**Kick-off memo: rental robot arm**

A rental firm that serves foundries and metal works wants a fleet machine: a floor-mounted six-axis industrial robot arm. It will move heavy parts one month and guide a probe lance the next. They will take 300 a year.

**Work**
- Payload is 150 kg at the tool face. Reach is at least 2.1 m from the turning axis to the wrist centre.
- The body turns at least 150° each way. The three main axes reach 80°/s and the three wrist axes 100°/s.
- The tool face follows ISO 9409-1-160-6-M10. The firm's lance is a 30 mm tube, 6.7 m long and 4 kg.

**Site**
- Floors have M20 anchors on a 960 mm square. With its plugs fitted, the foot must stay within 1.3 m square.
- Everything we deliver, less the cabinet, weighs under 1,500 kg, for the firm's fork trucks.
- The existing control cabinet stands apart and takes 400 V three-phase.
- Expect abrasive dust, spatter, hosing down and careless crane chains. We want IP65, with nothing on the arm that a chain can catch.

**Hard use**
- When power fails, the arm holds its load. Staff must be able to free one joint at a time from the robot with the drives off.
- If control is lost at full speed, a joint that reaches the end of its travel must not damage the main structure.
- The outer end of the arm takes most knocks. Two fitters must be able to exchange it on site in half a shift.

**Money and means**
- Aim for €24,000 to make, without the cabinet.
- We are a general machine builder. Our boring head stops at 100 mm and we have no horizontal boring mill, so think about large precise bores early.

The designer's answer:

**What 150 kg at full stretch asks**

I set the shoulder 350 mm off the turning axis, the lower arm at 975, and the wrist centre 1,080 along and 200 above the elbow. Reach is 350 + 975 + √(1,080² + 200²) = 2,423 mm.

With both arms level, the payload hangs 975 + 1,080 + 200 = 2,255 mm from the shoulder: 150 × 9.81 × 2.255 = 3,320 N m. The links add about 3,950, so the shoulder holds an estimated 7,270 N m and the elbow 3,120. These two figures size the arm.

**Carrying the shoulder without a spring**

A spring cylinder could carry half of that. On a 200 mm crank it would need 3,635 / 0.2 = 18 kN, with two pivots out in the dust and a cylinder for chains to catch. A larger drive does the same job inside the frame.

Motor 2 gives 60 N m through 243 to 1: 60 × 243 × 0.8 = 11,660 N m. Its reducer is good for 11,200, and I rate the axis at 11,000. Holding takes 66% of that and leaves 3,730 N m for movement. The price is a heavy shoulder: 143 kg of reducer and 57 kg of motor.

**The other five drives**

- **Axis 1** carries no gravity torque. The stretched arm has an estimated 2,100 kg m², so the 8,000 N m peak gives 3.8 rad/s², before the rotor's own inertia.
- **Axis 3** has 18 × 270 × 0.8 = 3,890 N m from its motor and 4,000 from its reducer. Holding uses 80% of the motor, the thinnest margin on the arm.
- **Axes 4 and 5** each have 6 × 180 × 0.8 = 864 N m. The payload asks 150 × 9.81 × 0.2 = 294, plus the hand's own weight.
- **Axis 6** has 6 × 105 × 0.8 = 504 N m. The lance, with its weight taken 3 m out, asks 4 × 9.81 × 3 = 118.

All six reducers are bought cycloidal units whose paired angular-contact bearings also serve as the joint's bearings. Axes 4, 5 and 6 use one type of 1.8 kW motor, so the firm stocks one spare for three joints.

**Motors in the wrist, not behind the elbow**

Motors 5 and 6 could sit behind the elbow and drive nested shafts and bevel gears. Moving 13 kg about 1.2 m inward saves some 150 N m of 7,270. That doesn't pay for gears that must be shimmed whenever a wrist is rebuilt.

Motor 5 therefore lies across the wrist and drives a hollow reducer by a 25 mm toothed belt. Peak torque pulls 2,000 / (120 × 0.8 × 0.0573) = 364 N, of 450 allowed. Motor 6 lies in line with its reducer.

Motor 4 stays under the tail cover, where it is easy to reach. A 22 mm shaft, 552 long, takes its torque forward to a 3 to 1 gear pair at the nose.

**Iron near the floor, aluminium further out**

Welded links would need many seams, stress relief and separate cable channels. At 300 a year, patterns pay for themselves, and sand castings give closed, drafted shells with the cable room cored in. This choice serves the cost aim most.

Base, turntable, frame and lower arm are ductile iron. Taken as a box of 288 × 117 with 11 mm walls, the arm's waist has a section modulus of about 580 cm³. Even the shoulder's 15,000 N m peak gives only 26 MPa there, so strength doesn't govern in normal work.

The elbow and wrist housings are A356, because iron would weigh about 2.6 times as much at the same walls. The tilt housing at the hand is iron again: the wall behind most of its carrier screws is only about 9 mm, and its ears take the stop load of axis 5.

**Bores beyond our boring head**

Reducer seats run from 152 to 400 mm. On the base, turntable, frame, lower arm and elbow they are roughed with an end mill and jig-ground. Where a motor shares its reducer's axis, both seats are finished in one holding, to lie within 0.03.

The frame and lower arm are milled on the router, in light cuts, and drilled in jigs. The large wrist and tilt seats are finished with an end mill, which doesn't reliably hold H7, so each must be gauged.

**Cables where no chain can reach**

A hose along the outside is cheap and quick to change, but it is the first thing a crane chain catches. Here the harnesses rise through a pipe in reducer 1, after a half-turn coil in the base that takes up the twist. One serves the turning frame. The other enters and leaves the lower arm along axes 2 and 3, under teardrop covers. Lip seals on stainless rings close both crossings.

In the forearm, loose fine cores twist inside a 50 mm guide tube, which keeps them off the drive shaft. The base coil bends close to its smallest allowed radius, so it needs an endurance test.

**When an axis runs away**

Axis 1 stops on a steel block in a socket of the base. The drive's peak puts 8,000 / 0.238 = 34 kN on it. A cast lug would pass a runaway's load into the base; this block bends first and is then replaced.

At the shoulder, the falling arm and rotor bring an estimated 4 kJ. A polyurethane block of 56 × 145 × 52 takes it at 4,000 / 422 = 9.5 J/cm³. Smaller blocks end axis 3. Axis 5 ends on a buffered pin at 2,000 / 0.1 = 20 kN. Axes 4 and 6 turn 300° each way and have no hard stop.

**Floor, plugs and lance**

The 960 anchor square leads to a plate of 1,080 square and 30 thick. Six M24 bolts hold the base on milled seats. The connector box at the rear carries both sockets, a key switch and six brake-release buttons, which work only while the key is held over.

The lance lies in two bought 30 mm pipe clamps, 235 apart, on a cast holder that bolts to the standard tool face.

**Building it and changing a wrist**

Turntable, frame and reducer 1 go together first, then base, lower arm and elbow. The wrist is built and wired on a bench. It joins a flange by twelve M8 screws reached from outside, and its cable tail runs back to plugs under the tail cover. A fitter unplugs it there, takes the grommet off the guide tube's end, removes the screws and draws wrist and tail out together. Gauge holes at each joint reset the zero.

**Check against the brief**

- **Payload:** met on holding torque at full stretch with the load centred at the tool face, with 66% used at the shoulder and 80% at the elbow. Loads centred further out, bearing moments and castings are to be tested.
- **Reach:** met, 2,423 mm against 2,100.
- **Turning range:** met, 170° each way against 150°.
- **Speeds:** met by gearing and motor speed. The slowest main axis reaches 90°/s against 80 and the slowest wrist axis 120°/s against 100. Axis 4 needs its motor's full 4,500 rpm. Lifting the full load at full stretch at 80°/s would ask 7,270 × 1.4 / 0.8 = 12.7 kW of the 11 kW shoulder motor, and 3,120 × 1.4 / 0.8 = 5.5 kW of the 4 kW elbow motor, so that pace under load is to be tested. Until it is, and their maker allows that overload for the length of a lift, the cabinet must slow this one to 80 × 11 / 12.7 = 69°/s at the shoulder and 80 × 4 / 5.5 = 58°/s at the elbow. The brief names no load for its speeds: if the firm wants them here too, motors 2 and 3 must grow.
- **Tool face, lance, anchors and 400 V:** met in size, by six M10 on a 160 circle, 30 mm clamps, 22 mm holes on the 960 square and 400 V motors. The anchors' hold isn't shown: at a runaway's 180 kN on the shoulder buffer, one may pull 180 × 0.23 / 1.36 = 30 kN. The firm must say what they carry.
- **Foot:** met, 540 + 595 = 1,135 mm over the plugs, within 1,300.
- **Mass:** estimated at 1,185 kg. Adding up the links and plate gives nearer 1,350. Both leave out the oil, the floor hoses and the chain guards, which may add no more than 1,500 − 1,350 = 150 kg; to be weighed.
- **IP65:** to be tested, once frame and turntable, wrist and flange, reducer 5 and its housing, and the carriers of reducers 1 to 5 and the parts screwed to them have seals; in the model they meet metal to metal. The studs that pass through the connector panel and the cable covers' back plates need sealant. Spatter on the lip seals needs its own trial.
- **Nothing to catch:** missed in part. No cable or cylinder lies outside the arm, but a chain can still lodge at the shoulder's buffers or the wrist's stop pin. The two floor hoses are exposed too. A steel skirt must close in the buffers, with room for them to bulge, and a low ramp the pin, both clear of all that swings past, and a steel channel must cover the hoses; all three add to the mass. The shapes of skirt and ramp have still to be worked out, as the lower arm passes about 4 mm from the buffers and the cover of motor 6 about 5 mm from the pin. So has the channel's length, which depends on where the firm stands the cabinet. The model below has none of the three, and the robot can't be released until they are in.
- **Holding without power:** met. The tightest brake is on axis 2, 72 N m against 7,270 / 243 = 30.
- **Freeing one joint:** met with the drives off, by the key and six buttons, but open in a power cut. The buttons need the cabinet's 24 V service supply. Without a back-up they would be dead in a power cut, and someone pinned by the arm would stay pinned. A bought 24 V battery unit of 2 Ah, with its charger, must therefore go into the cabinet, which doesn't have it yet, and counts with it. It would give the 1 A of the largest brake for an hour, and feed the key switch's line alone, so that every other brake keeps holding. With no spring, the arm drops as its brake lifts, so it must be slung first.
- **Runaway:** to be tested on axes 1, 2, 3 and 5. Axis 4 has no stop, so a runaway there could tear the wrist's cables; it needs a trailing stop beyond its 300° before release.
- **Wrist exchange:** to be tested.
- **300 a year:** not shown; the jig-grinding hours for each robot must be worked out against the shop's.
- **Cost:** not costed; all pieces must be priced against the €24,000 before release. Sand castings, one motor type for three axes and bought reducers serve it.

With the lance fitted, the cabinet must narrow the ranges to keep it off the arm and floor.

design.py (build123d, millimetres) builds the pieces and their assembly, and ends with product, the parts list, where each made piece names the folder of its shop programs. Its other words: bodies: what moves as one, the first standing still; joins: how the copies of a body hold; joints: a tree, each at 0 in the pose drawn; couples: gears, screws, belts and cables; order: each copy with the way it comes from, and how far; show: about six seconds of the product at work; stands: false if it is held, hung or bolted down; mounted: what a wall, door or bench holds; beside: lies by the product; yearly: how many are made in a year; spec: the ratings, loads, sizes and flows of such a product; drives: what moves each axis; tools: tool points with their payload; unit: two parts of one bought reducer or screw; harnesses: wires and cables with their ends, holds and runs, cut to length; tolerances: datums, sizes and fits that matter, by piece. Part 1 of 5:

FILE: design.py
"""Enclosed six-axis industrial robot, 150 kg payload, on its floor plate, with a probe lance in a holder."""

import math
from bisect import bisect
from collections import defaultdict, namedtuple
from itertools import accumulate

from build123d import *


# ---------------------------------------------------------------- axes
SHOULDER_X, SHOULDER_Z = 350, 680  # axis 2 from axis 1 and from the foot
ARM_LENGTH = 975  # axis 2 to axis 3
ELBOW_OFFSET = 200  # axis 3 to axis 4
FOREARM_LENGTH = 1080  # axis 3 to the wrist centre, along axis 4
HAND_LENGTH = 200  # wrist centre to the tool face
POSE = {1: -68, 2: 3, 3: 35, 4: -58, 5: -96, 6: -19}  # from: arm upright, forearm level, wrist straight
TRAVEL = {1: (-170, 170), 2: (-65, 140), 3: (-180, 70), 4: (-300, 300), 5: (-130, 130), 6: (-300, 300)}
# Mastering: each joint has a reamed gauge hole in both of its links. A gauge enters the two together only at 0 degrees, on axis 5 at GAUGE_5_ANGLE
GAUGE_D, GAUGE_DEPTH, GAUGE_5_ANGLE = 8, 8, 105

# ---------------------------------------------------------------- castings and threads
STOCK = 3  # left on a casting where it is machined
PRINT = 50  # a core stands out of its casting by so much
IRON_WALL, ARM_WALL, ALLOY_WALL, COVER_WALL = 13, 11, 9, 5
COVER_LUG = 10  # a cover's thickness under its screws
GASKET, GASKET_FITTED, GASKET_BAND = 1.5, 1.2, 7  # squeezed by a fifth
LEAD_IN = 0.8
EDGE_BREAK = 0.4  # on the open edges of the links' milled faces and spot faces, of the cable covers' plates and of the anchor holes; cut, but not drawn
PITCH = {3: 0.5, 4: 0.7, 5: 0.8, 6: 1, 8: 1.25, 10: 1.5, 12: 1.75, 14: 2, 16: 2, 24: 3}
CLEAR = {3: 3.4, 4: 4.5, 5: 5.5, 6: 6.6, 8: 9, 10: 11, 12: 13.5, 14: 15.5, 16: 17.5, 24: 26}  # ISO 273 medium
CAP_HEAD = {3: (5.5, 2.5), 4: (7, 3), 5: (8.5, 4), 6: (10, 5), 8: (13, 6), 10: (16, 8), 12: (18, 10), 14: (21, 12), 16: (24, 14)}  # ISO 4762: head, key
POST_STUD = {3: 6, 6: 8}

# ---------------------------------------------------------------- motors, reducers and gears
Ring = namedtuple("Ring", "circle count m")
Motor = namedtuple("Motor", "side flange body brake length pilot bolts shaft stub key rotor cap plug")
LARGE = Motor(180, 18, 175, 235, 270, 114.3, Ring(200, 4, 12), 28, 35, 8, 100, 76, 28)  # all with short keyed shaft ends
LONG = Motor(240, 18, 190, 243, 277, 230, Ring(265, 4, 12), 28, 46, 8, 140, 76, 46)  # IEC 60072 FF265
MEDIUM = Motor(150, 14, 160, 215, 250, 130, Ring(165, 4, 10), 28, 46, 8, 86, 60, 28)  # IEC 60072 FF165
SMALL = Motor(100, 10, 120, 158, 185, 80, Ring(115, 4, 6), 19, 32, 6, 56, 42, 21)
SHAFT_SHOULDER, SHAFT_THREAD = 6, {19: (6, 16), 28: (8, 19)}  # DIN 332 D in each shaft end: thread, depth
MOTOR_PILOT, MOTOR_SHIELD, SEAL_WIDTH = 3.5, 5.5, 7  # the shaft seal lies in the pilot, ahead of the front bearing
# nose: output face to the flange; pipe: the cable pipe of a hollow unit; sleeve: its input shaft
Reducer = namedtuple("Reducer", "barrel flange length nose thick case carrier output pilot pipe sleeve drive")
REDUCER = {
    1: Reducer(380, 440, 115, 76, 29, Ring(414, 16, 12), 310, Ring(260, 12, 16), 5, 100, 150, Ring(132, 6, 6)),
    2: Reducer(400, 456, 170, 69, 30, Ring(432, 32, 12), 284, Ring(240, 20, 16), 5, 0, 44, None),
    3: Reducer(276, 334, 110, 21, 30, Ring(310, 24, 12), 226, Ring(190, 24, 12), 5, 0, 44, None),
    4: Reducer(236, 282, 80, 24, 20, Ring(262, 12, 10), 180, Ring(130, 12, 10), 4, 50, 92, Ring(77, 6, 6)),
    5: Reducer(200, 236, 96, 22, 16, Ring(218, 12, 8), 128, Ring(104, 12, 8), 3, 36, 70, Ring(56, 6, 4)),
    6: Reducer(152, 194, 70, 22, 28, Ring(176, 8, 8), 124, Ring(72, 6, 14), 4, 0, 32, None),
}
Gears = namedtuple("Gears", "module pinion wheel width angle")
GEARS = {1: Gears(2, 27, 126, 18, 140), 4: Gears(1.5, 30, 90, 16, -31.5)}  # angle: where the pinion stands
REDUCER_SPIGOT, SPIGOT_PLAY = 14, 0.04  # about the mean of H7/h6
GEAR_GAP = 3  # from a reducer's back to its wheel
BACKLASH = 0.08
INPUT_TEETH, INPUT_ROOM, INPUT_SCREW = (30, 50), 62, {2: 50, 3: 50, 6: 100}  # from a reducer's back: its input gear's teeth, and the floor behind them; that gear's screw
BELT_PITCH, BELT_WIDTH, BELT_SPAN, PULLEY_TEETH = 5, 25, 300, (48, 72)  # HTD 5M, good for 450 N: the peak torque of axis 5 pulls 365 N, the motor's brake 235 N
RATIO = {1: 41, 2: 243, 3: 270, 4: 60, 5: 120, 6: 105}  # of the reducers alone
PIPE_SEAL = {1: (120, 12), 4: (72, 8)}  # DIN 3760: outside, width
SHAFT_BEARING, PINION_SEAL, CIRCLIP = (20, 42, 12), (26, 47, SEAL_WIDTH), (19, 23.2, 1.2)  # 6004-2RS, DIN 3760 and DIN 471: bore, outside, width
SEAL_LEAD_IN = (23.4, 3.6)  # DIN 3760, 20 degrees: the diameter at which the pinion enters its seal, and the cone's length
CARTRIDGE_D, CARTRIDGE_FLANGE, CARTRIDGE_LENGTH, CARTRIDGE_SCREWS, CARTRIDGE_RING = 52, 5, 45, [(-8, 36), (-8, -36)], (48, 2)
EARTH_WASHER, PULLEY_WASHER, PINION_WASHER = (6.4, 11, 2), (6.4, 25, 3), (8.4, 35, 4)  # DIN 6798 A M6; two shaft end washers

# ---------------------------------------------------------------- floor plate, base and connector box
PLATE_SIDE, PLATE_THICK, PLATE_CHAMFER, ANCHOR_PITCH, ANCHOR_D = 1080, 30, 1.5, 960, 22
PAD_SEAT, PAD_SEAT_DEPTH = 70, 2  # the base stands on six bare seats, milled in one plane
FOOT_R, FOOT_THICK, FOOT_BOLTS, FOOT_PIN, FOOT_PAD = 312, 34, Ring(560, 6, 24), 16, 5
BASE_TOP, BASE_CEILING, BASE_REAR = 185, 148, -320
BASE_MOUTH, BASE_COVER_D, BASE_COVER_Z, BASE_COVER_THICK, BASE_COVER_BOLTS = 410, 464, 16, 4, Ring(440, 12, 6)
LIFT_R, LIFT_ANGLES = 284, (40, 140, -140, -40)  # four M16 eye bolts carry the whole robot
DRAIN_R, DRAIN_Z, DRAIN_RING = 135, 165, (14, 2)  # the oil of axis 1 leaves through the carrier and the base
STOP_ANGLE, STOP_R = -60, 238
STOP_HEAD, STOP_THICK, STOP_HIGH, STOP_TENON, STOP_SOCKET = (224, 336), 30, 97, 72, 80  # tenon and socket
STOP_SCREW_R, STOP_GRIP, STOP_RELIEF, STOP_PAD = 256, 120, 50, (40, 30, 4)
DOG_WIDE, DOG_SCREWS, DOG_FOOT, DOG_HIGH, DOG_TOOTH = 30, 72, 22, 26, (32, 42)  # the tooth tapers, to meet the block flat
BOX_WIDE, BOX_HIGH, BOX_DEEP, BOX_Z, BOX_FLOOR = 290, 250, 120, 138, 10
TUNNEL_WIDE, TUNNEL_HIGH, TUNNEL_Z = 150, 96, 84
PANEL_THICK = 6
SOCKET_X, SOCKET_Z = (-54, 78), -72  # on the panel, from its middle
RAIL_WIDE, RAIL_LONG, RAIL_HIGH, RAIL_THICK, RAIL_Z, RAIL_BOSS = 120, 226, 42, 4, 120, 24  # the harness rail reaches from the box into the base
RAIL_SCREWS, RAIL_CLIPS, RAIL_CLIP_Y = [(40, 30), (-40, 30)], (54, 212), 47
BOARD_WIDE, BOARD_HIGH, BOARD_THICK, BOARD_POST = 190, 56, 1.6, 20
BRAKE_BOARD_Z, MEASURE_BOARD_Z, BUTTON_PITCH = 70, 4, 26

# ---------------------------------------------------------------- turning frame
TABLE_R, TABLE_BOTTOM, TABLE_TOP, TABLE_ROOM = 266, 285, 345, 35
FRAME_BOLT_R = 243
TUB_TOP, LID_HIGH = 720, 46
# height; rear, front; near, far; fullness far and near; parting
TUB = [(TABLE_TOP - STOCK, -292, 268, -266, 278, (2.3, 2), 0), (400, -326, 282, -254, 290, (2.4, 2.2), 0), (480, -372, 258, -240, 288, (2.6, 2.5), 0),
       (560, -410, 195, -208, 278, (2.9, 2.8), 0), (640, -440, 130, -140, 270, (3.3, 3), 0), (TUB_TOP + STOCK, -448, 80, -58, 262, (3.6, 3), 0)]
CHEEK_R, CHEEK_NEAR, CHEEK_FAR, CHEEK_ROOT = 242, -20, 180, (135, 265, 227)  # root: radius, distance, direction
MOTOR_2_Y, MOTOR_2_WELL, MOTOR_2_ANGLE, GEAR_ROOM_2 = 125, 340, 135, 120
# Axis 2 has no balancer: its reducer fills the cheek, and its flange and screw heads lie sunk under the buffers
REDUCER_2_Y, REDUCER_2_RING, MOTOR_2_FACE = 24, 38, 332  # the flange's seat, the thickness behind it, and the face for the motor
MOTOR_1_WINDOW, WINDOW_CORNER = LARGE.side + 5, 12  # in the frame's floor, milled with its pin holes
NOTCH_Y, NOTCH_R, NOTCH_PAST = -60, 284, 8  # the notch that the lower arm swings in: its floor, its radius round the hub, and the degrees that it leaves for the buffer's stroke
DUCT_Y, DUCT_THICK, NECK_RING = -256, 8, (130, 2)  # back plates of the two cable covers, and the O-ring under each
LIP_SEAT, LIP_FREE, TRACK_WIDE, TRACK_THICK = 5, 12.5, 17, 1.5  # the lower arm's two lip seals run on stainless rings on these plates, which bend them back by 3
SHOULDER_DUCT, SHOULDER_DUCT_ANGLE = (196, 84, 396), 208  # large radius, small radius, length
# Axes 2 and 3 end on polyurethane blocks that lean on cast lugs, and take up 9.6 J/cm3: 4 and 0.7 kJ, at 180 and 140 kN, under which the lugs stay elastic.
# The stretched arm, with payload and rotor, brings 4 kJ at full speed; it squeezes its block by 40, in 10 degrees
SHOULDER_STOPS = ((183, 1, 92), (-78, -1, 64))  # the radius that each buffer lies across, the way to its lug, and that lug's width
SHOULDER_STOP_R, SHOULDER_BUFFER, BUFFER_AHEAD, BUFFER_FOOT, SHOULDER_LUG = 230, (56, 145, 52), 70, 35, 72  # ahead: from that radius to the buffer's face
ARM_LUG = ((26, 205), (55, 262))  # half its width and its distance from axis 2, inside and outside: its flanks meet the buffers flat
ELBOW_STOP_ANGLE, ELBOW_STOP_AT, ELBOW_BUFFER = 35, (186, 168, 188), (60, 64, 25)  # its back, across and along the lower arm, and out from the middle
GAUGE_R, GAUGE_2_ANGLE = {1: 236, 2: 240, 3: 190}, 50

# ---------------------------------------------------------------- lower arm
ARM_NEAR, ARM_MID, ARM_FAR, ARM_LUG_Y = -250, -190, (-70, -130), -28
HUB_R, HEAD_R = 256, 166
ARM_WELLS, ARM_FLOORS, ARM_RIM = (316, 260), (-100, -158), 12  # the rims that carry the lip seals are cored out to about the wall's thickness
ARM = [(x, -w, w, ARM_NEAR + 3, far, n, ARM_MID) for x, w, far, n in [
    (-HUB_R, HUB_R, -76, 6), (40, 252, -76, 6), (150, 220, -80, 5), (300, 172, -100, 4), (450, 149, -122, 3.8), (600, 144, -130, 3.8),
    (780, 153, -133, 4), (940, 165, -134, 5), (ARM_LENGTH + HEAD_R, HEAD_R, -134, 5)]]
ARM_PADS = [(36, 510), (-80, 510), (-40, 730)]  # tapped M12 for hoist rings, and plugged by screws; the upper head clears the elbow plate through the buffer's stroke

# ---------------------------------------------------------------- elbow housing
ELBOW_REAR, ELBOW_NOSE, ELBOW_NEAR, ELBOW_FAR, ELBOW_HUB_R = -200, 550, -84, 156, 178
MOTOR_3_Y, MOTOR_3_WELL, GEAR_ROOM_3 = 5, 280, 61
# along; bottom, top; far, near; fullness; parting
ELBOW = [(ELBOW_REAR - STOCK, -96, 330, -150, 122, 4.5, 0), (-90, -104, 333, -150, 122, 4.5, 0), (60, -104, 337, -150, 122, 4, 0), (220, -68, 342, -150, 124, 3.2, 0),
         (390, -26, 346, -150, 138, 2.5, 0), (ELBOW_NOSE + STOCK, 24, 347, -150, 148, 2.15, 0)]
TAIL_LENGTH = 325
TAIL = [(ELBOW_REAR - TAIL_LENGTH, -62, 280, -138, 108, 4, 0), (-400, -82, 308, -143, 115, 4.2, 0), (-300, -91, 323, -147, 119, 4.4, 0), (ELBOW_REAR + STOCK, *ELBOW[0][1:])]
SCOOP_R, SCOOP_Y, SCOOP_Z = 95, (-180, 208), 280
ELBOW_DUCT, ELBOW_DUCT_ANGLE, ELBOW_NECK = (164, 58, 470), 42, 345
GUIDE_D, GUIDE_WALL = 50, 2  # the tube in which the wrist's wires twist

# ---------------------------------------------------------------- forearm and wrist, along axis 4 from axis 3
CAN_R, CAN_END, CAN_WEB = 121, 862, 26
FLANGE_D, FLANGE_THICK, FLANGE_SPIGOT, FLANGE_BORE, FLANGE_BOLT_R, WRIST_RIM = 276, 22, (100, 4), 56, 129, 14  # the wrist comes off here
HATCH_X, HATCH_Y, HATCH_D, HATCH_THICK = 742, 130, 164, 4
WRIST_CHEEK, WRIST_INNER, WRIST_OUTER = (126, 94, BELT_SPAN), -118, -175
MOTOR_PLATE, MOTOR_PLATE_BORE, TIE_X, TIE_POST = 6, 85, -62, (-59, 13)
GUARD_Z, GUARD_THICK, GUARD_POSTS, GUARD_CLIP = 40, 3, [(130, 0), (175, 0)], 62  # a plate between the belt and the wires of motor 6
BUSH_D, BUSH_BORE, BUSH_LENGTH, BUSH_MOUTH, BUSH_NECK, BUSH_FLANGE, BUSH_SCREWS = 28, 23, 80, 10, 38, (62, 3), Ring(52, 2, 4)  # on that plate, round those wires
WRIST_STOP_R, STOP_PIN_D, STOP_PIN_LENGTH, STOP_PIN_GRIP, STOP_SEAT, STOP_SEAT_DEPTH, BUFFER_D = 150, 28, 32, 19, 44, 8, 44  # 20 kN at the peak torque of axis 5
EAR_WIDE, EAR_Y, GAUGE_5_AT = 180, -114, (108, -77)  # two ears of the tilt housing meet that pin
TILT_R, TILT_REAR, TILT_FLAT, MOTOR_6_X, TILT_CAP = 99, -70, -83, 25, 128
DISC_D, DISC_BOLTS, DISC_RECESS, DISC_PIN, DISC_THICK = 200, Ring(160, 6, 10), 100, 10, 32  # ISO 9409-1-160-6-M10

# ---------------------------------------------------------------- lance and holder
HOLDER, HOLDER_THICK, HOLDER_PARTING, SADDLE_HIGH = (97, 50, 235), 20, 4.5, 58
CLAMP_WIDE, CLAMP_LONG, CLAMP_HIGH, CLAMP_SCREWS = 70, 30, 24, 45  # DIN 3015-2, group 2
LANCE_D, LANCE_WALL, LANCE_GRIP, LANCE_SHANK, LANCE_TIP, LANCE_BEND, LANCE_ROLL = 30, 2, 660, 2880, 3200, 35, 230
HANDLE_LENGTH = 250


# ================================================================ lofted bodies
def slice_at(x, y0, y1, z0, z1, n, mid, slope, side):
    """The outline across X at x: y0 to y1 wide at height mid, z0 to z1 high. n: 2 an ellipse, 3 full, 6 nearly square; (above, below) if they differ. Both halves lean in from mid by slope, the draft."""
    y, half, edges = (y0 + y1) / 2, (y1 - y0) / 2, []
    for high, power in zip((z1 - mid, z0 - mid), n if isinstance(n, tuple) else (n, n)):
        if abs(high) < 1e-6:
            edges.append(Edge.make_line((x, y1, mid), (x, y0, mid)))
            continue
        lean = min(slope * abs(high), 0.6 * half)
        turns = [k * math.pi / 400 for k in range(401)]
        rise = [abs(math.sin(t)) ** (2 / power) if 0 < k < 400 else 0 for k, t in enumerate(turns)]
        fine = [Vector(x, y + (half - lean * r) * math.copysign(abs(math.cos(t)) ** (2 / power), math.cos(t)), mid + high * r) for t, r in zip(turns, rise)]
        run = [0, *accumulate((b - a).length for a, b in zip(fine, fine[1:]))]
        spots = [(bisect(run, s := run[-1] * k / 12) - 1, s) for k in range(1, 12)]
        points = [fine[0], *(fine[i] + (fine[i + 1] - fine[i]) * ((s - run[i]) / (run[i + 1] - run[i])) for i, s in spots), fine[-1]]
        ways = [Vector(0, -lean, way * high).normalized() * (run[-1] / 12) for way in (1, -1)]
        edges.append(Edge.make_spline(points, ways, parameters=list(range(13)), scale=False))
    return Wire([edges[side < 0], Edge.make_line((x, y0, mid), (x, y1, mid))] if side else edges)


def rounded(s, depth, how):
    """Rows that close the end s over depth: a "dome", a barrel about "y" or "z" (which narrows at its tip, for draft), or "flat" with an edge of that radius."""
    x, y0, y1, z0, z1, n, mid = s
    y, out = (y0 + y1) / 2, []
    for f in (0.12, 0.2, 0.3, 0.4, 0.5, 0.6, 0.7, 0.8, 0.87, 0.93, 0.97, 0.99, 1):
        fy, fz = {"dome": (f, f), "y": (1, f), "z": (f, 1 - (1 - f) ** 4 * 1.3), "flat": (1, 1)}[how]
        edge = abs(depth) * (1 - f) * (how == "flat")
        out.append((x + depth * (1 - math.sqrt(1 - f * f)), y + (y0 - y) * fy + edge, y + (y1 - y) * fy - edge, mid + (z0 - mid) * fz + edge, mid + (z1 - mid) * fz - edge, n, mid))
    return out


def even(rows):
    """Rows at even steps, on curves that pass through the given ones and never overshoot them: a loft through uneven sections bulges."""
    flat = [(*r[:5], *(r[5] if isinstance(r[5], tuple) else (r[5], r[5])), r[6]) for r in rows]
    steps = [math.hypot(b[0] - a[0], max(abs(v - u) for u, v in zip(a[1:5], b[1:5]))) for a, b in zip(flat, flat[1:])]
    rates = [[(v - u) / h for u, v in zip(a, b)] for a, b, h in zip(flat, flat[1:], steps)]
    slopes = [rates[0], *([2 * p * q / (p + q) if p * q > 0 else 0 for p, q in zip(a, b)] for a, b in zip(rates, rates[1:])), rates[-1]]
    out, count = [], min(max(round(sum(steps) / 15), 20), 40)
    for i in range(count):
        s, k = i * sum(steps) / (count - 1), 0
        while k < len(steps) - 1 and s > steps[k]:
            s, k = s - steps[k], k + 1
        t, h = s / steps[k], steps[k]
        r = [(1 + 2 * t) * (1 - t) ** 2 * a + t * (1 - t) ** 2 * h * p + t * t * (3 - 2 * t) * b + t * t * (t - 1) * h * q for a, b, p, q in zip(flat[k], flat[k + 1], slopes[k], slopes[k + 1])]
        out.append((*r[:5], (r[5], r[6]), r[7]))
    return out


def laid(rows, wall, start, end, past):
    rows = [(*r[:5], r[5] if len(r) > 5 else 2.5, r[6] if len(r) > 6 else (r[3] + r[4]) / 2) for r in rows]
    if wall:
        slope = lambda k, i: (rows[min(k + 1, len(rows) - 1)][i] - rows[max(k - 1, 0)][i]) / (rows[min(k + 1, len(rows) - 1)][0] - rows[max(k - 1, 0)][0])
        rows = [(r[0], *(r[i] + wall * math.hypot(1, slope(k, i)) * (1 if i % 2 else -1) for i in range(1, 5)), *r[5:]) for k, r in enumerate(rows)]
    for way, how in ((1, start), (-1, end)):
        first, rest = (rows[0], rows[1:]) if way > 0 else (rows[-1], rows[-2::-1])
        first = (first[0] + way * (wall if how else -past * bool(wall)), *first[1:])
        rows = ((rounded(first, way * max(how[0] - wall, 1), how[1]) if how else [first]) + rest)[::way]
    return even(rows)


def body(rows, wall=0.0, start=None, end=None, side=0, past=1.0, draft=1.5, at=Plane.XY):
    """A smooth solid along X through rows (x, y0, y1, z0, z1, n, mid); n and mid may be left off; mid = z0 (a flat bottom) is for solid bodies with square or dome ends only.
    start, end: (depth, "dome", "y", "z" or "flat") closes that end inside the first or last x, round or with an edge radius, and the next row lies further in than depth; None cuts it square and leaves it open.
    With wall: the room inside, which runs past an open end. side: 1 or -1 gives only what lies above or below mid; a room then reaches 1 past it, so that a half shell is the one less the other. at: where X, Y and Z lie."""
    rows = [(*r[:6], r[6] - side * bool(wall)) for r in laid(rows, wall, start, end, past)]
    near = [(rows[max(k - 1, 0)], rows[min(k + 1, len(rows) - 1)]) for k in range(len(rows))]
    steep = [min(math.hypot(1, max(abs(b[1] - a[1]), abs(b[2] - a[2])) / (b[0] - a[0])), 4) for a, b in near]
    return Solid.make_loft([at * slice_at(*r, math.tan(math.radians(draft)) * s, side) for r, s in zip(rows, steep)])


# ================================================================ sketches and features
WAYS = {"+X": (1, 0, 0), "-X": (-1, 0, 0), "+Y": (0, 1, 0), "-Y": (0, -1, 0), "+Z": (0, 0, 1), "-Z": (0, 0, -1)}
UPRIGHT = Plane((0, 0, 0), x_dir=(0, 0, 1), z_dir=(0, 1, 0))  # rows that run up z and part across y
CENTRE = [(0, 0)]
CUT = Mode.SUBTRACT


def facing(way, x=0, y=0, z=0):
    """The plane through a point that looks along one of the axes."""
    return Plane((x, y, z), x_dir=(0, 1, 0) if "X" in way else (1, 0, 0), z_dir=WAYS[way])


def spun(plane, angle=0, x=0, y=0, z=0):
    """A plane shifted within itself, then turned about its normal."""
    return Plane(plane.location * Pos(x, y, z) * Rot(0, 0, angle))


def polar(r, angle, about=(0, 0)):
    return about[0] + r * math.cos(math.radians(angle)), about[1] + r * math.sin(math.radians(angle))


def around(ring, first=0.5, about=(0, 0), angle=0):
    """The places of a bolt ring; the first lies half a pitch off the x axis."""
    return [polar(ring.circle / 2, angle + (k + first) * 360 / ring.count, about) for k in range(ring.count)]


def corners(wide, high, about=(0, 0)):
    return [(about[0] + i * wide / 2, about[1] + j * high / 2) for i, j in ((1, 1), (-1, 1), (-1, -1), (1, -1))]


def outline(points):
    """A face through (x, y) corners; a third number rounds that corner."""
    points = [p for p, q in zip(points, [*points[1:], points[0]]) if p[:2] != q[:2]]
    face = Face(Wire.make_polygon([(*p[:2], 0) for p in points]))
    for x, y, r in (p for p in points if len(p) > 2):
        face = face.fillet_2d(r, [min(face.vertices(), key=lambda v: math.hypot(v.X - x, v.Y - y))])
    return face


def oblong(wide, high, r, about=(0, 0)):
    return outline([(*p, r) for p in corners(wide, high, about)])


def drop(large, small, length, start=0):
    """A teardrop: two circles on the x axis, joined by their tangents."""
    a = math.degrees(math.acos((large - small) / (length - start)))
    p, q, r, s = polar(large, a, (start, 0)), polar(large, -a, (start, 0)), polar(small, -a, (length, 0)), polar(small, a, (length, 0))
    return Face(Wire([Edge.make_three_point_arc(p, (start - large, 0), q), Edge.make_line(q, r), Edge.make_three_point_arc(r, (length + small, 0), s), Edge.make_line(s, p)]))


def drop_rim(shape, inset, angles, tip, shares=(1 / 3, 2 / 3)):
    """Screw places inside a teardrop's edge: at these angles round its large end and its tip, and at shares of the way along its sides."""
    large, small, length = shape
    a = math.degrees(math.acos((large - small) / length))
    half = [*(polar(large - inset, v) for v in angles), *(polar(large + (small - large) * t - inset, a, (length * t, 0)) for t in shares), polar(small - inset, tip, (length, 0))]
    return [(round(x), side * round(y)) for side in (1, -1) for x, y in half[::side]]


def turn(profile, at=Plane.XY, mode=Mode.ADD):
    """Revolves (radius, height) corners about a plane's normal."""
    revolve(Plane(at.origin, x_dir=at.x_dir, z_dir=-at.y_dir) * outline(profile), Axis(at.origin, at.z_dir), mode=mode)


def rod(d, z0, z1, at=Plane.XY, mode=Mode.ADD, bore=0, end=None):
    """A cylinder or tube along a plane's normal; a cone if its other end has another diameter."""
    turn([(bore / 2, z0), (d / 2, z0), ((end or d) / 2, z1), (bore / 2, z1)], at, mode)


def slab(face, z0, z1, at=Plane.XY, mode=Mode.ADD):
    extrude(at.offset(z0) * face, z1 - z0, dir=at.z_dir, mode=mode)


def stack(levels, at=Plane.XY, ruled=True, edge=0):
    """A solid lofted through (height, face) levels; edge rounds the rim of the last."""
    solid = Solid.make_loft([(at.offset(z) * face).outer_wire() for z, face in levels], ruled)
    last = [e for e in solid.edges() if all(abs(at.to_local_coords(e @ t).Z - levels[-1][0]) < 1e-3 for t in (0, 0.5, 1))]
    return solid.fillet(edge, last) if edge else solid


def hexagon(flats):
    return outline([polar(flats / math.sqrt(3), 60 * k) for k in range(6)])


# What is machined on a piece: for each side its plane, and its cuts by name. Heights count from that plane.
Side = namedtuple("Side", "plane cuts")
Cut = namedtuple("Cut", "kind d top floor spots size point", defaults=(CENTRE, 0, 140))


def faced(z=0, within=((-1500, -1500), (1500, 1500))):
    return Cut("face", 0, z, z, within)


def pocket(d, top, floor, spots=CENTRE):
    return Cut("pocket", d, top, floor, spots)


def seat(d, top, floor, spots=CENTRE):
    """A bore that centres something, with its lead-in."""
    return Cut("seat", d, top, floor, spots)


def recess(d, top, floor, spots):
    """A pocket that spans circles of d at these places: two give a slot."""
    return Cut("recess", d, top, floor, spots)


def window(side, r, top, floor, at, angle):
    """The wall of a cored square opening."""
    return Cut("window", 2 * r, top, floor, [(at[0] + x, at[1] + y) for x, y in turned_spots(corners(side - 2 * r, side - 2 * r), angle)])


def bored_through(d, top, floor):
    """Finishes a motor's seat from the reducer's side, in one set-up with the reducer's seat."""
    return Cut("bore", d, top, floor)


def spigot(d, top, floor, outside):
    return Cut("spigot", d, top, floor, CENTRE, outside)


def groove(ring, top=0, spots=CENTRE):
    """The face groove of an O-ring (bore, cord)."""
    bore, cord = ring
    return Cut("groove", bore + cord, top, top - round(0.78 * cord, 1), spots, 5 if cord > 3 else 3)


def drilled(d, top, floor, spots=CENTRE):
    return Cut("drill", d, top, floor, spots)


def sunk(d, top, floor, spots=CENTRE):
    """A counterbore or spot face."""
    return Cut("sink", d, top, floor, spots)


def reamed(d, top, depth, spots=CENTRE, drilled_past=1.5, point=140):
    return Cut("ream", d, top, top - depth, spots, drilled_past, point)


def tapped(m, top, depth, spots=CENTRE, pitch=None):
    return Cut("tap", m, top, top - depth, spots, pitch or PITCH[m])


def gauge_hole(z, spot, stock=STOCK + 1):
    return {"gauge seat": sunk(18, z + stock, z, [spot]), "gauge hole": reamed(GAUGE_D, z, GAUGE_DEPTH, [spot])}


def span(spots, r):
    """The face that spans circles at places listed anticlockwise."""
    ways = [math.degrees(math.atan2(b[1] - a[1], b[0] - a[0])) - 90 for a, b in zip(spots, [*spots[1:], spots[0]])]
    edges = []
    for k, at in enumerate(spots):
        bend = (ways[k] - ways[k - 1]) % 360
        edges += [Edge.make_line(polar(r, ways[k - 1], spots[k - 1]), polar(r, ways[k - 1], at)), Edge.make_three_point_arc(*(polar(r, ways[k - 1] + bend * t, at) for t in (0, 0.5, 1)))]
    return Face(Wire(edges))


def pilot_hole(cut):
    """The drill that goes before a tap or reamer, and the height at which its full diameter ends."""
    return (round(cut.d - cut.size + 0.01, 1), cut.floor - 2 * cut.size) if cut.kind == "tap" else (cut.d - (0.2 if cut.d < 13 else 0.5), cut.floor - cut.size)


def cut_profile(cut):
    r, top, floor, over = cut.d / 2, cut.top, cut.floor, cut.top + 0.5
    if cut.kind in ("seat", "mouth"):
        return [(0, floor), (r, floor), (r, top - LEAD_IN), (r + LEAD_IN + 0.5, over), (0, over)]
    if cut.kind == "spigot":
        return [(r, floor), (cut.size / 2, floor), (cut.size / 2, over), (r - LEAD_IN - 0.5, over), (r, top - LEAD_IN)]
    if cut.kind == "groove":
        return [(r - cut.size / 2, floor), (r + cut.size / 2, floor), (r + cut.size / 2, over), (r - cut.size / 2, over)]
    if cut.kind == "back":
        return [(r, floor), (cut.size / 2, floor), (cut.size / 2, top), (r, top)]
    if cut.kind in ("tap", "ream"):
        d, end = pilot_hole(cut)
        mouth = [(r, top - 0.4), (r + 0.9, over)] if cut.kind == "ream" else [(r, over)]
        return [(0, end - d / 2 / math.tan(math.radians(cut.point / 2))), (d / 2, end), (d / 2, floor), (r, floor), *mouth, (0, over)]
    return [(0, floor), (r, floor), (r, over), (0, over)]


def machine(sides):
    """Takes a piece's machined faces, seats, grooves and holes out of the part being built."""
    tools = []
    for plane, cuts in sides.values():
        for cut in cuts.values():
            if cut.kind == "face":
                (x0, y0), (x1, y1) = cut.spots
                tools.append(Solid.extrude(plane.offset(cut.floor) * outline([(x0, y0), (x1, y0), (x1, y1), (x0, y1)]), plane.z_dir * 10))
            elif cut.kind in ("recess", "window"):
                tools.append(Solid.extrude(plane.offset(cut.floor) * span(cut.spots, cut.d / 2), plane.z_dir * (cut.top + 0.5 - cut.floor)))
            elif cut.kind != "bore":
                tool = Solid.revolve(Plane.XZ * outline(cut_profile(cut)), 360, Axis.Z)
                tools += [tool.moved(plane.location * Pos(x, y) * Rot(0, 0, 37)) for x, y in cut.spots]
    add(tools, mode=CUT)


def casting(skin, room, sides):
    """A casting less its cored room, machined."""
    with BuildPart() as piece:
        add(skin)
        if room:
            add(room, mode=CUT)
        machine(sides)
    return piece.part


def fluted(skin, room, spots, high, at=Plane.XY, lug=COVER_LUG + 2):
    """A cover's outside, with the open flutes that let a key down to its screws, and its room, with the bosses behind them."""
    rim = skin.faces().filter_by(at).sort_by(Axis(at.origin, at.z_dir))[0].outer_wire()
    outward = [at.to_local_coords(rim.closest_points(at.from_local_coords((x, y, -STOCK)))[0]) - (x, y) for x, y in spots]
    solids = []
    for solid, r, z in ((skin, 8.5, lug), (room, 8.5 + COVER_WALL, -10)):
        flute = stack([(h, drop(r + h * 0.02, r + 9 + h * 0.02, 40)) for h in (high + 5, z)], edge=2)
        with BuildPart() as part:
            add(solid)
            add([spun(at, math.degrees(math.atan2(v.Y, v.X)), *p) * flute for p, v in zip(spots, outward)], mode=CUT)
        solids.append(part.part)
    return solids


def cover_sides(spots, high, at=Plane.XY):
    """A cover is faced on its rim, drilled, and spot-faced for its screws."""
    return {"rim": Side(Plane(at.origin, x_dir=at.x_dir, z_dir=-at.z_dir), {"joint face": faced(), "screw holes": drilled(CLEAR[6], 0, -COVER_LUG - 3, [(x, -y) for x, y in spots])}),
            **({"outside": Side(at, {"screw seats": sunk(13, high, COVER_LUG, spots)})} if high else {})}


def case_ring(axis):
    """The O-ring under a reducer's flange: bore, cord."""
    return (REDUCER[axis].barrel + 7, 3.5) if axis < 4 else (REDUCER[axis].barrel + 6, 2)


def motor_ring(motor):
    """The O-ring under a motor's flange. The long motor's flange is too narrow to cover a groove, so its ring lies round the pilot"""
    return round(motor.pilot) + (0 if motor is LONG else 8), 2


def gasket(outer, inner, spots, m=6):
    """A flat rubber gasket, with an ear round each screw."""
    with BuildPart() as sheet:
        with BuildSketch():
            add(outer)
            add(inner, mode=CUT)
            for x, y in spots:
                edge = outer.outer_wire().closest_points(Vector(x, y))[0]
                add(span([(x, y), (edge.X, edge.Y)], m + 3) & outer)
            with Locations(*spots):
                Circle(CLEAR[m] / 2, mode=CUT)
        extrude(amount=GASKET)
    return sheet.part


def round_gasket(outside, bore, bolts):
    with BuildPart() as sheet:
        with BuildSketch():
            Circle(outside / 2)
            Circle(bore / 2, mode=CUT)
            with Locations(*around(bolts)):
                Circle(CLEAR[bolts.m] / 2, mode=CUT)
        extrude(amount=GASKET)
    return sheet.part


def drop_gasket(shape, spots):
    large, small, length = shape
    return gasket(drop(*shape), drop(large - GASKET_BAND, small - GASKET_BAND, length), spots)


def rim_face(row, inset, at, rim):
    """The section of a lofted body at its rim, in the rim's plane."""
    x, y0, y1, z0, z1, n, mid = row
    face = rim.to_local_coords(at * Face(slice_at(x, y0 + inset, y1 - inset, z0 + inset, z1 - inset, n, mid, 0.026, 0)))
    face = Pos(0, 0, -face.center().Z) * face
    return face if face.normal_at().Z > 0 else -face


def reducer_seat(axis, depth, thread_depth=0, z=0):
    r = REDUCER[axis]
    return {"reducer seat": seat(r.barrel, z, z - REDUCER_SPIGOT - 2), "reducer room": pocket(r.barrel - 1, z - REDUCER_SPIGOT - 2, z - depth),
            "reducer seal": groove(case_ring(axis), z), "reducer screws": tapped(r.case.m, z, thread_depth or 2 * r.case.m + 3, around(r.case))}


def motor_seat(motor, z, depth, at=(0, 0), angle=0, sealed=True):
    """The screw holes lie outside the O-ring, and so are blind. A seat on a reducer's axis is only roughed and chamfered from this side."""
    cuts = {"motor seat": Cut("mouth" if at == (0, 0) else "seat", motor.pilot, z, z - depth, [at]),
            "motor screws": tapped(motor.bolts.m, z, {12: 15, 10: 19, 6: 13}[motor.bolts.m], around(motor.bolts, about=at, angle=angle))}
    return cuts | ({"motor seal": groove(motor_ring(motor), z, [at])} if sealed else {})


def stepped_motor_seat(motor, z, depth, angle):
    """A seat with a step at its mouth, for an O-ring round the pilot. Under the step its lead-in is only an edge break"""
    ring = groove(motor_ring(motor), z)
    return {"motor seal": pocket(ring.d + ring.size, z, ring.floor), **motor_seat(motor, z, depth, angle=angle, sealed=False),
            "motor seat": Cut("mouth", motor.pilot, ring.floor + LEAD_IN - EDGE_BREAK, z - depth)}


def oil_ports(z, depth, spots):
    return tapped(12, z, depth, spots, pitch=1.5)  # DIN 908 M12x1.5


def pinion_place(axis):
    g = GEARS[axis]
    return polar(g.module * (g.pinion + g.wheel) / 2, g.angle)


def clip_reach(d):
    """From the bundle in a P-clip to its screw."""
    return d / 2 + 10


def turned_spots(spots, angle):
    return [polar(math.hypot(x, y), angle + math.degrees(math.atan2(y, x))) for x, y in spots]


def flipped(spots):
    """The same places, seen from the opposite side."""
    return [(x, -y) for x, y in spots]


# ================================================================ floor plate and base
FOOT_PINS = [polar(FOOT_BOLTS.circle / 2, angle) for angle in (60, -120)]
PLATE_SIDES = {
    "anchors": Side(Plane.XY, {"anchor holes": drilled(ANCHOR_D, 0, -PLATE_THICK - 1, corners(ANCHOR_PITCH, ANCHOR_PITCH))}),
    "seats": Side(Plane.XY, {"pad seats": pocket(PAD_SEAT, 0, -PAD_SEAT_DEPTH, around(FOOT_BOLTS))}),
    "top": Side(Plane.XY, {"foot bolts": tapped(FOOT_BOLTS.m, -PAD_SEAT_DEPTH, PLATE_THICK + 5, around(FOOT_BOLTS)), "foot pins": reamed(FOOT_PIN, 0, 20, FOOT_PINS, drilled_past=0, point=118)}),
}


def plate_blank():
    with BuildPart() as blank:
        with BuildSketch():
            RectangleRounded(PLATE_SIDE, PLATE_SIDE, 15)
        extrude(amount=-PLATE_THICK)
    return blank.part


def make_floor_plate():
    with BuildPart() as plate:
        add(plate_blank())
        chamfer(plate.edges().filter_by(Plane.XY), PLATE_CHAMFER)
        machine(PLATE_SIDES)
    return plate.part


BOX_SCREWS = corners(TUNNEL_WIDE + 30, TUNNEL_HIGH - 10)
BASE_EARTH_Z, GAUGE_1_AT = 47, polar(GAUGE_R[1], 10)
BASE_SIDES = {
    "foot": Side(facing("-Z"), {
        "foot face": faced(),
        "ceiling": pocket(296, -BASE_CEILING + STOCK + 1, -BASE_CEILING),
        "cable way": pocket(96, -BASE_CEILING, -BASE_TOP),
        "pin seats": sunk(26, 1 - FOOT_PAD, -FOOT_PAD - 2, flipped(FOOT_PINS)),
        "foot pins": reamed(FOOT_PIN, -FOOT_PAD - 2, 16, flipped(FOOT_PINS)),
        "cover face": pocket(BASE_COVER_D + 4, 1 - FOOT_PAD, -BASE_COVER_Z),
        "cover screws": tapped(6, -BASE_COVER_Z, 13, around(BASE_COVER_BOLTS))}),
    "top": Side(facing("+Z", z=BASE_TOP), {
        "top face": faced(),
        "carrier seat": seat(REDUCER[1].carrier, 0, -REDUCER[1].pilot),
        "carrier screws": drilled(CLEAR[16], -REDUCER[1].pilot, BASE_CEILING - BASE_TOP - 1, around(REDUCER[1].output)),
        "washer seats": sunk(48, FOOT_THICK + 30 - BASE_TOP, FOOT_THICK - BASE_TOP, around(FOOT_BOLTS)),
        "foot bolts": sunk(CLEAR[24], FOOT_THICK - BASE_TOP, -BASE_TOP - 0.5, around(FOOT_BOLTS)),
        "eye seats": sunk(36, FOOT_THICK + 10 - BASE_TOP, FOOT_THICK - BASE_TOP, [polar(LIFT_R, angle) for angle in LIFT_ANGLES]),
        "eye bolts": tapped(16, FOOT_THICK - BASE_TOP, 27, [polar(LIFT_R, angle) for angle in LIFT_ANGLES]),
        "drain seal": groove(DRAIN_RING, -REDUCER[1].pilot, [(0, -DRAIN_R)]),
        "drain way": drilled(8, -REDUCER[1].pilot, DRAIN_Z - BASE_TOP, [(0, -DRAIN_R)]),
        "gauge hole": reamed(GAUGE_D, 0, GAUGE_DEPTH, [GAUGE_1_AT]),
        "stop socket": recess(STOP_THICK + 0.4, 0, -STOP_SOCKET, [polar(STOP_R + side * STOP_TENON / 2, STOP_ANGLE) for side in (-1, 1)]),
        "stop screw": tapped(12, -STOP_SOCKET, 24, [polar(STOP_SCREW_R, STOP_ANGLE)])}),
    "rear": Side(facing("-X", BASE_REAR, 0, TUNNEL_Z), {"box face": faced(), "box screws": tapped(8, 0, 18, BOX_SCREWS), "earth screw": tapped(6, 0, 10, [(0, TUNNEL_Z - BASE_EARTH_Z)])}),
    "side": Side(facing("-Y", 0, -212, DRAIN_Z), {"plug seat": sunk(24, 20, 0), "drain port": oil_ports(0, 15, CENTRE), "drain way": drilled(10, -17, DRAIN_R - 218)}),
}


def base_skin():
    top = BASE_TOP + STOCK
    with BuildPart() as skin:
        turn([(0, FOOT_PAD), (FOOT_R, FOOT_PAD), (FOOT_R - 2, FOOT_THICK + STOCK, 5), (254, FOOT_THICK + STOCK, 6), (224, BASE_TOP - 6, 26), (176, BASE_TOP - 4, 3), (172, top), (0, top)], spun(Plane.XY, 180))
        for angle in (0, 60, 120, -120):  # buttresses between the foot bolts
            add(stack([(20, oblong(120, 130, 30, (246, 0))), (BASE_TOP - 22, oblong(60, 80, 22, (204, 0)))], spun(Plane.XY, angle), edge=6))
        for x, y in around(FOOT_BOLTS):
            rod(60, FOOT_PAD, -STOCK, spun(Plane.XY, 0, x, y), end=58)
        add(stack([(FOOT_PAD + 1, oblong(118, 104, 24, (246, 0))), (top, oblong(124, 84, 26, (238, 0)))], spun(Plane.XY, STOP_ANGLE)))  # pedestal of the stop
        rod(44, 20, top, spun(Plane.XY, 0, *GAUGE_1_AT), end=28)
        add(stack([(FOOT_PAD, oblong(196, TUNNEL_WIDE + 68, 12, (BASE_REAR + 93, 0))), (158, oblong(190, TUNNEL_WIDE + 58, 12, (BASE_REAR + 93, 0)))], edge=10))  # cable tunnel
    return skin.part


def base_room():
    ceiling = BASE_CEILING - STOCK
    with BuildPart() as room:
        turn([(0, -PRINT), (BASE_MOUTH / 2 - 2, -PRINT), (BASE_MOUTH / 2, FOOT_THICK, 3), (237, FOOT_THICK + 2, 6), (212, ceiling + 8, 20), (156, ceiling + 8), (146, ceiling), (72, ceiling, 10), (45, ceiling + 24), (42, BASE_TOP + PRINT), (0, BASE_TOP + PRINT)])
        add(stack([(TUNNEL_Z - TUNNEL_HIGH / 2, oblong(220, TUNNEL_WIDE, 10, (-260, 0))), (TUNNEL_Z + TUNNEL_HIGH / 2, oblong(216, TUNNEL_WIDE - 4, 10, (-260, 0)))], edge=8))
        add(stack([(170, oblong(90, 90, 26, (219, 0))), (BASE_TOP - STOP_SOCKET - 16, oblong(90, 84, 26, (221, 0)))], spun(Plane.XY, STOP_ANGLE), edge=8), mode=CUT)  # the wall round the stop's socket
        add(stack([(FOOT_THICK + 4, oblong(110, 56, 14, (219, 0))), (BASE_TOP - STOP_SOCKET - 34, oblong(108, 52, 14, (219, 0)))], spun(Plane.XY, STOP_ANGLE), edge=8))
        slab(span([(STOP_R + side * STOP_TENON / 2, 0) for side in (-1, 1)], STOP_THICK / 2 - STOCK), BASE_TOP - STOP_SOCKET + STOCK, BASE_TOP + PRINT, spun(Plane.XY, STOP_ANGLE))
        add(stack([(30, oblong(32, 28, 4, (BASE_REAR - STOCK + 16, 0))), (BASE_EARTH_Z + 11, oblong(30, 24, 4, (BASE_REAR - STOCK + 15, 0)))]), mode=CUT)  # earth lug
    return room.part


def make_base():
    return casting(base_skin(), base_room(), BASE_SIDES)


# The stop block's x runs out from axis 1; its z = 0 is the top of the base.
STOP_BLOCK_SIDES = {
    "top": Side(facing("+Z", STOP_SCREW_R, 0, STOP_HIGH), {"counterbore": sunk(20, 0, STOP_GRIP - STOP_SOCKET - STOP_HIGH)}),
    "end": Side(facing("-Z", STOP_SCREW_R, 0, -STOP_SOCKET), {"screw hole": drilled(CLEAR[12], 0, -STOP_GRIP - 1)})}


def stop_block_outline():
    """The tenon, and the head, which is set back where the flange of reducer 1 passes."""
    inner, outer, (near, far) = STOP_R - STOP_TENON / 2, STOP_R + STOP_TENON / 2, STOP_HEAD
    return outline([(inner, -STOP_SOCKET, 3), (outer, -STOP_SOCKET, 3), (outer, 6, 5), (far, 6, 3), (far, STOP_HIGH, 3), (near, STOP_HIGH), (near, STOP_RELIEF, 5), (inner, STOP_RELIEF, 3)])


def make_stop_block():
    with BuildPart() as block:
        with BuildSketch(Plane.XZ):
            add(stop_block_outline())
        extrude(amount=STOP_THICK / 2, both=True)
        machine(STOP_BLOCK_SIDES)
    return block.part


DOG_SPOTS = [(-DOG_SCREWS / 2, 0), (DOG_SCREWS / 2, 0)]
DOG_SIDES = {"top": Side(facing("+Z", z=DOG_HIGH), {"counterbores": sunk(20, -DOG_HIGH, -DOG_HIGH - 12.5, DOG_SPOTS), "screw holes": drilled(CLEAR[12], -DOG_HIGH - 12.5, -DOG_HIGH - DOG_FOOT - 1, DOG_SPOTS)})}


def dog_outlines():
    """The foot, which is let into the turntable, and the tooth; +y points away from axis 1."""
    inner, outer, half = DOG_TOOTH[0] / 2, DOG_TOOTH[1] / 2, DOG_WIDE / 2
    return span(DOG_SPOTS, half), outline([(-inner, 0.5 - half, 2), (inner, 0.5 - half, 2), (outer, half - 0.5, 2), (-outer, half - 0.5, 2)])


def make_stop_dog():
    foot, tooth = dog_outlines()
    with BuildPart() as dog:
        slab(foot, -DOG_FOOT, 0)
        slab(tooth, 0, DOG_HIGH)
        machine(DOG_SIDES)
    return dog.part


def stop_pin_profile():
    """The outside from the foot to the head, then the counterbore."""
    r, foot, top = STOP_PIN_D / 2, STOP_SEAT / 2 - 0.1, STOP_PIN_LENGTH
    return ([(foot - 0.5, -STOP_SEAT_DEPTH), (foot, 0.5 - STOP_SEAT_DEPTH), (foot, 0), (r, 0), (r, top - 1.5), (r - 1.5, top)],
            [(9.5, top), (9.5, STOP_PIN_GRIP), (CLEAR[12] / 2, STOP_PIN_GRIP)])


def make_stop_pin():
    outside, counterbore = stop_pin_profile()
    with BuildPart() as pin:
        turn([*outside, *counterbore, (CLEAR[12] / 2, -STOP_SEAT_DEPTH)])
    return pin.part

# The connector box lies with its floor on z = 0; y is up on the robot.
PANEL_SCREWS = [*corners(BOX_WIDE - 30, BOX_HIGH - 30), (BOX_WIDE / 2 - 10, 0), (10 - BOX_WIDE / 2, 0), (0, BOX_HIGH / 2 - 10), (0, 10 - BOX_HIGH / 2)]
RAIL_BOSSES = [(x, RAIL_Z + z - BOX_Z) for x, z in RAIL_SCREWS]
BOX_SIDES = {
    "floor": Side(facing("-Z"), {"joint face": faced()}),
    "rim": Side(facing("+Z", z=BOX_DEEP), {
        "panel face": faced(),
        "screw seats": sunk(16, BOX_FLOOR + 4 - BOX_DEEP, BOX_FLOOR - BOX_DEEP, [(x, y + TUNNEL_Z - BOX_Z) for x, y in BOX_SCREWS]),
        "rail seats": sunk(26, RAIL_BOSS + STOCK - BOX_DEEP, RAIL_BOSS - BOX_DEEP, RAIL_BOSSES),
        "rail screws": tapped(6, RAIL_BOSS - BOX_DEEP, 14, RAIL_BOSSES),
        "panel screws": tapped(6, 0, 15, PANEL_SCREWS)}),
}
BOX_SIDES["floor"].cuts["screw holes"] = drilled(CLEAR[8], 0, -BOX_FLOOR - 3, flipped(BOX_SIDES["rim"].cuts["screw seats"].spots))


def box_shell():
    top = BOX_DEEP + STOCK
    with BuildPart() as room:
        add(stack([(top + PRINT, oblong(BOX_WIDE - 10, BOX_HIGH - 10, 19)), (BOX_FLOOR + 2, oblong(BOX_WIDE - 26, BOX_HIGH - 26, 16))], edge=6))
        for x, y in PANEL_SCREWS:
            rod(16, top + PRINT + 1, 0, spun(Plane.XY, 0, x, y), CUT, end=24)
        for x, y in RAIL_BOSSES:
            rod(20, RAIL_BOSS + STOCK, 0, spun(Plane.XY, 0, x, y), CUT, end=24)
        add(stack([(z, oblong(TUNNEL_WIDE + z / 8, TUNNEL_HIGH + z / 8, 14, (0, TUNNEL_Z - BOX_Z))) for z in (-24, 16)]))
    return stack([(top, oblong(BOX_WIDE, BOX_HIGH, 24)), (-STOCK, oblong(BOX_WIDE - 12, BOX_HIGH - 12, 22))], edge=12), room.part


def make_connector_box():
    return casting(*box_shell(), BOX_SIDES)


def make_box_gasket():
    return gasket(oblong(TUNNEL_WIDE + 50, TUNNEL_HIGH + 24, 8), oblong(TUNNEL_WIDE + 6, TUNNEL_HIGH + 4, 6), BOX_SCREWS, 8)


def make_panel_gasket():
    return gasket(oblong(BOX_WIDE, BOX_HIGH, 24), oblong(BOX_WIDE - 18, BOX_HIGH - 18, 22), PANEL_SCREWS)


def round_cover(d, thick, bolts):
    with BuildPart() as plate:
        with BuildSketch():
            Circle(d / 2)
            with Locations(*around(bolts)):
                Circle(CLEAR[bolts.m] / 2, mode=CUT)
        extrude(amount=thick)
    return plate.part


def make_base_cover():
    return round_cover(BASE_COVER_D, BASE_COVER_THICK, BASE_COVER_BOLTS)


def make_base_gasket():
    return round_gasket(BASE_COVER_D, BASE_MOUTH + 6, BASE_COVER_BOLTS)


RAIL_SIDES = {"under": Side(facing("-Z"), {name: tapped(6, 0, RAIL_THICK + 2, [(x, RAIL_CLIP_Y), (x, -RAIL_CLIP_Y)]) for name, x in zip(("screen clamps", "cable clips"), RAIL_CLIPS)})}


def make_harness_rail():
    """It carries the screen clamps and the clips of both harnesses, and draws out with them through the connector box."""
    t = RAIL_THICK
    with BuildPart() as rail:
        with BuildSketch(Plane.XZ):
            add(outline([(0, 0, 2 * t), (RAIL_LONG, 0), (RAIL_LONG, t), (t, t, t), (t, RAIL_HIGH), (0, RAIL_HIGH)]))
        extrude(amount=RAIL_WIDE / 2, both=True)
        with Locations(facing("+X", t)), Locations(*RAIL_SCREWS):
            Hole(CLEAR[6] / 2)
        machine(RAIL_SIDES)
    return rail.part


# ================================================================ turntable and turning frame
MOTOR_1_AT = pinion_place(1)
FRAME_BOLTS = [polar(FRAME_BOLT_R, GEARS[1].angle + 40 + 20 * k) for k in range(15)]  # all round but under motor 1
FRAME_PINS = [polar(FRAME_BOLT_R, angle) for angle in (70, 230)]
BRACKET_AT = (32, 64)  # the cable bracket's foot points to +y from here, so that its screws lie under the tub's mouth
BRACKET_WIDE, BRACKET_HIGH, BRACKET_FOOT, BRACKET_THICK, BRACKET_SCREWS, BRACKET_CLIPS = 36, 126, 62, 6, (28, 50), (110, 90)
DOG_AT = flipped(turned_spots([(x, STOP_R) for x, _ in DOG_SPOTS], STOP_ANGLE + 90))
TABLE_SIDES = {
    "under": Side(facing("-Z", z=TABLE_BOTTOM), {
        "reducer face": faced(),
        **reducer_seat(1, TABLE_ROOM),
        "counterbores": sunk(26, 0, -24, flipped(FRAME_BOLTS)),
        "gauge hole": reamed(GAUGE_D, 0, GAUGE_DEPTH, flipped([GAUGE_1_AT])),
        "dog pocket": recess(DOG_WIDE + 0.2, 0, -DOG_FOOT, DOG_AT),
        "dog screws": tapped(12, -DOG_FOOT, 24, DOG_AT)}),
    "top": Side(facing("+Z", z=TABLE_TOP), {
        "frame face": faced(),
        **motor_seat(LARGE, 0, 6, MOTOR_1_AT, GEARS[1].angle),
        "pinion way": pocket(64, -6, -27, [MOTOR_1_AT]),
        "seal seat": seat(PIPE_SEAL[1][0], 0, -PIPE_SEAL[1][1]),
        "pipe way": pocket(REDUCER[1].pipe + 6, -PIPE_SEAL[1][1], -27),
        "frame bolts": drilled(CLEAR[16], 0, -37, FRAME_BOLTS),
        "frame pins": reamed(10, 0, 12, FRAME_PINS),
        "bracket screws": tapped(6, 0, 14, [(BRACKET_AT[0], BRACKET_AT[1] + along) for along in BRACKET_SCREWS]),
        "oil ports": oil_ports(0, 29, [polar(165, 94), polar(165, 186)])}),  # to fill and to vent, both under the lid
}


def turntable_skin():
    low, top, roof = TABLE_BOTTOM - STOCK, TABLE_TOP + STOCK, TABLE_BOTTOM + TABLE_ROOM - STOCK
    with BuildPart() as skin:
        turn([(50, top), (49, roof), (185, roof, 4), (187, low), (TABLE_R - 4, low), (TABLE_R - 3.5, low + 8, 2), (TABLE_R + 1, low + 8), (TABLE_R + 2, roof),
              (TABLE_R + 1.5, top - 8), (TABLE_R - 3.5, top - 8, 2), (TABLE_R - 4, top)])  # the two ledges take the fixture's clamps
    return skin.part


def make_turntable():
    return casting(turntable_skin(), None, TABLE_SIDES)


BRACKET_SIDES = {"upright": Side(facing("-X"), {"clip posts": tapped(6, 0, BRACKET_THICK + 2, [(0, -z) for z in BRACKET_CLIPS])})}


def make_cable_bracket():
    """It holds both harnesses over the pipe of axis 1. They are clipped to it above the tub, and go down with it."""
    t = BRACKET_THICK
    with BuildPart() as bracket:
        with BuildSketch(Plane.XZ):
            add(outline([(0, 0, 2 * t), (BRACKET_FOOT, 0), (BRACKET_FOOT, t), (t, t, t), (t, BRACKET_HIGH), (0, BRACKET_HIGH)]))
        extrude(amount=BRACKET_WIDE / 2, both=True)
        with Locations(*[(x, 0) for x in BRACKET_SCREWS]):
            Hole(CLEAR[6] / 2)
        machine(BRACKET_SIDES)
    return bracket.part


def rim_spots(row, inset, shares):
    """Screw places inside the edge of a lofted section, at shares of the way along its two halves."""
    _, y0, y1, z0, z1, n, mid = row
    edges = slice_at(0, y0 + inset, y1 - inset, z0 + inset, z1 - inset, n, mid, 0.03, 0).edges().sort_by(Axis.Z)
    return [(round((edge @ t).Y), round((edge @ t).Z)) for edge, half in zip(edges, shares) for t in half]


AXIS_2 = facing("-Y", SHOULDER_X, 0, SHOULDER_Z)  # looks toward the near side
SHOULDER_NECK = polar(SHOULDER_DUCT[2], SHOULDER_DUCT_ANGLE)
GAUGE_2_AT = polar(GAUGE_R[2], GAUGE_2_ANGLE)
SHOULDER_NECK_SCREWS = around(Ring(116, 4, 8), about=(SHOULDER_DUCT[2], 0))
LID_SCREWS = rim_spots(TUB[-1], 13, ((0.08, 0.36, 0.64, 0.92), (0.14, 0.38, 0.62, 0.86)))
FRAME_EYE = (-429, 0)  # one of the frame's two lifting threads lies under the lid
POT_2_BOLTS, POT_3_BOLTS = Ring(MOTOR_2_WELL + 44, 8, 6), Ring(MOTOR_3_WELL + 40, 8, 6)


BUFFER_LENGTH = SHOULDER_BUFFER[1] + BUFFER_FOOT
BUFFER_BACK = BUFFER_LENGTH - BUFFER_AHEAD
BUFFER_SCREWS, BUFFER_GRIP = [(side * 10, BUFFER_BACK - 10) for side in (1, -1)], 44  # in the foot
FRAME_SIDES = {
    "foot": Side(facing("-Z", z=TABLE_TOP), {
        "foot face": faced(),
        "motor window": window(MOTOR_1_WINDOW, WINDOW_CORNER, 0, -42, flipped([MOTOR_1_AT])[0], -GEARS[1].angle),
        "frame bolts": tapped(16, 0, 28, flipped(FRAME_BOLTS)),
        "frame pins": reamed(10, 0, 14, flipped(FRAME_PINS))}),
    "top": Side(facing("+Z", z=TUB_TOP), {"lid face": faced(within=((-470, -110), (100, 280))), "lid screws": tapped(6, 0, 13, LID_SCREWS), "eye bolt": tapped(12, 0, 22, [FRAME_EYE])}),
    "crown": Side(facing("+Z", SHOULDER_X, REDUCER_2_Y + REDUCER_2_RING / 2, SHOULDER_Z + CHEEK_R - 1), {"eye bolt": tapped(12, 0, 22)}),
    "far": Side(facing("+Y", SHOULDER_X, CHEEK_FAR, SHOULDER_Z), {
        "cover face": pocket(MOTOR_2_WELL + 76, STOCK + 2, 0),
        "motor face": pocket(MOTOR_2_FACE, MOTOR_2_Y - CHEEK_FAR + STOCK + 1, MOTOR_2_Y - CHEEK_FAR),
        **stepped_motor_seat(LONG, MOTOR_2_Y - CHEEK_FAR, 27, MOTOR_2_ANGLE),
        "oil ports": oil_ports(MOTOR_2_Y - CHEEK_FAR, 29, [polar(144, angle) for angle in (60, -120)]),
        "cover screws": tapped(6, 0, 13, around(POT_2_BOLTS))}),
    "near": Side(AXIS_2.offset(-CHEEK_NEAR), {
        "neck face": faced(CHEEK_NEAR - DUCT_Y, ((-470, -272), (-230, -70))),
        "reducer face": pocket(REDUCER[2].flange + 4, CHEEK_NEAR - REDUCER_2_Y + STOCK + 2, CHEEK_NEAR - REDUCER_2_Y),
        **reducer_seat(2, REDUCER_2_RING + 4, z=CHEEK_NEAR - REDUCER_2_Y),  # the shop has no boring mill of this size: this seat and the motor's are jig-ground in one holding
        "motor bore": bored_through(LONG.pilot, -GEAR_ROOM_2, CHEEK_NEAR - MOTOR_2_Y - 1),
        **{f"buffer seat {k}": recess(20, SHOULDER_BUFFER[2] + 2, 0, turned_spots(corners(SHOULDER_BUFFER[0] - 6, BUFFER_LENGTH - 16, (SHOULDER_STOP_R - 2, side * (BUFFER_BACK - BUFFER_LENGTH / 2 - 2))), angle))
           for k, (angle, side, _) in enumerate(SHOULDER_STOPS, 1)},
        "buffer screws": tapped(8, 0, 19, [p for angle, side, _ in SHOULDER_STOPS for p in turned_spots([(SHOULDER_STOP_R + x, side * y) for x, y in BUFFER_SCREWS], angle)]),
        **gauge_hole(0, GAUGE_2_AT),
        "neck seal": groove(NECK_RING, CHEEK_NEAR - DUCT_Y, [SHOULDER_NECK]),
        "neck screws": tapped(8, CHEEK_NEAR - DUCT_Y, 20, turned_spots(SHOULDER_NECK_SCREWS, SHOULDER_DUCT_ANGLE))}),
}


def arm_notch(grow):
    """What the lower arm sweeps through on the near side of the tub, widened by grow."""
    back = spun(AXIS_2, 90 - TRAVEL[2][0] + NOTCH_PAST)
    with BuildPart() as notch:
        rod(2 * (NOTCH_R + grow), -CHEEK_NEAR + STOCK + 1 - grow, 330, AXIS_2, end=2 * (NOTCH_R + 10 + grow))
        levels = [(z, outline([(0, -200), (900, -200), (900, 158 + g), (450, 160 + g, 500), (270, 188 + g, 300), (60, 258 + g)])) for z, g in ((-NOTCH_Y - grow, grow), (330, grow + 9))]
        add(stack(levels, back))
    return notch.part


def cheek_levels(levels):
    root, length, _ = CHEEK_ROOT
    return [(-y, drop(CHEEK_R - less, root - less, length)) for y, less in levels]
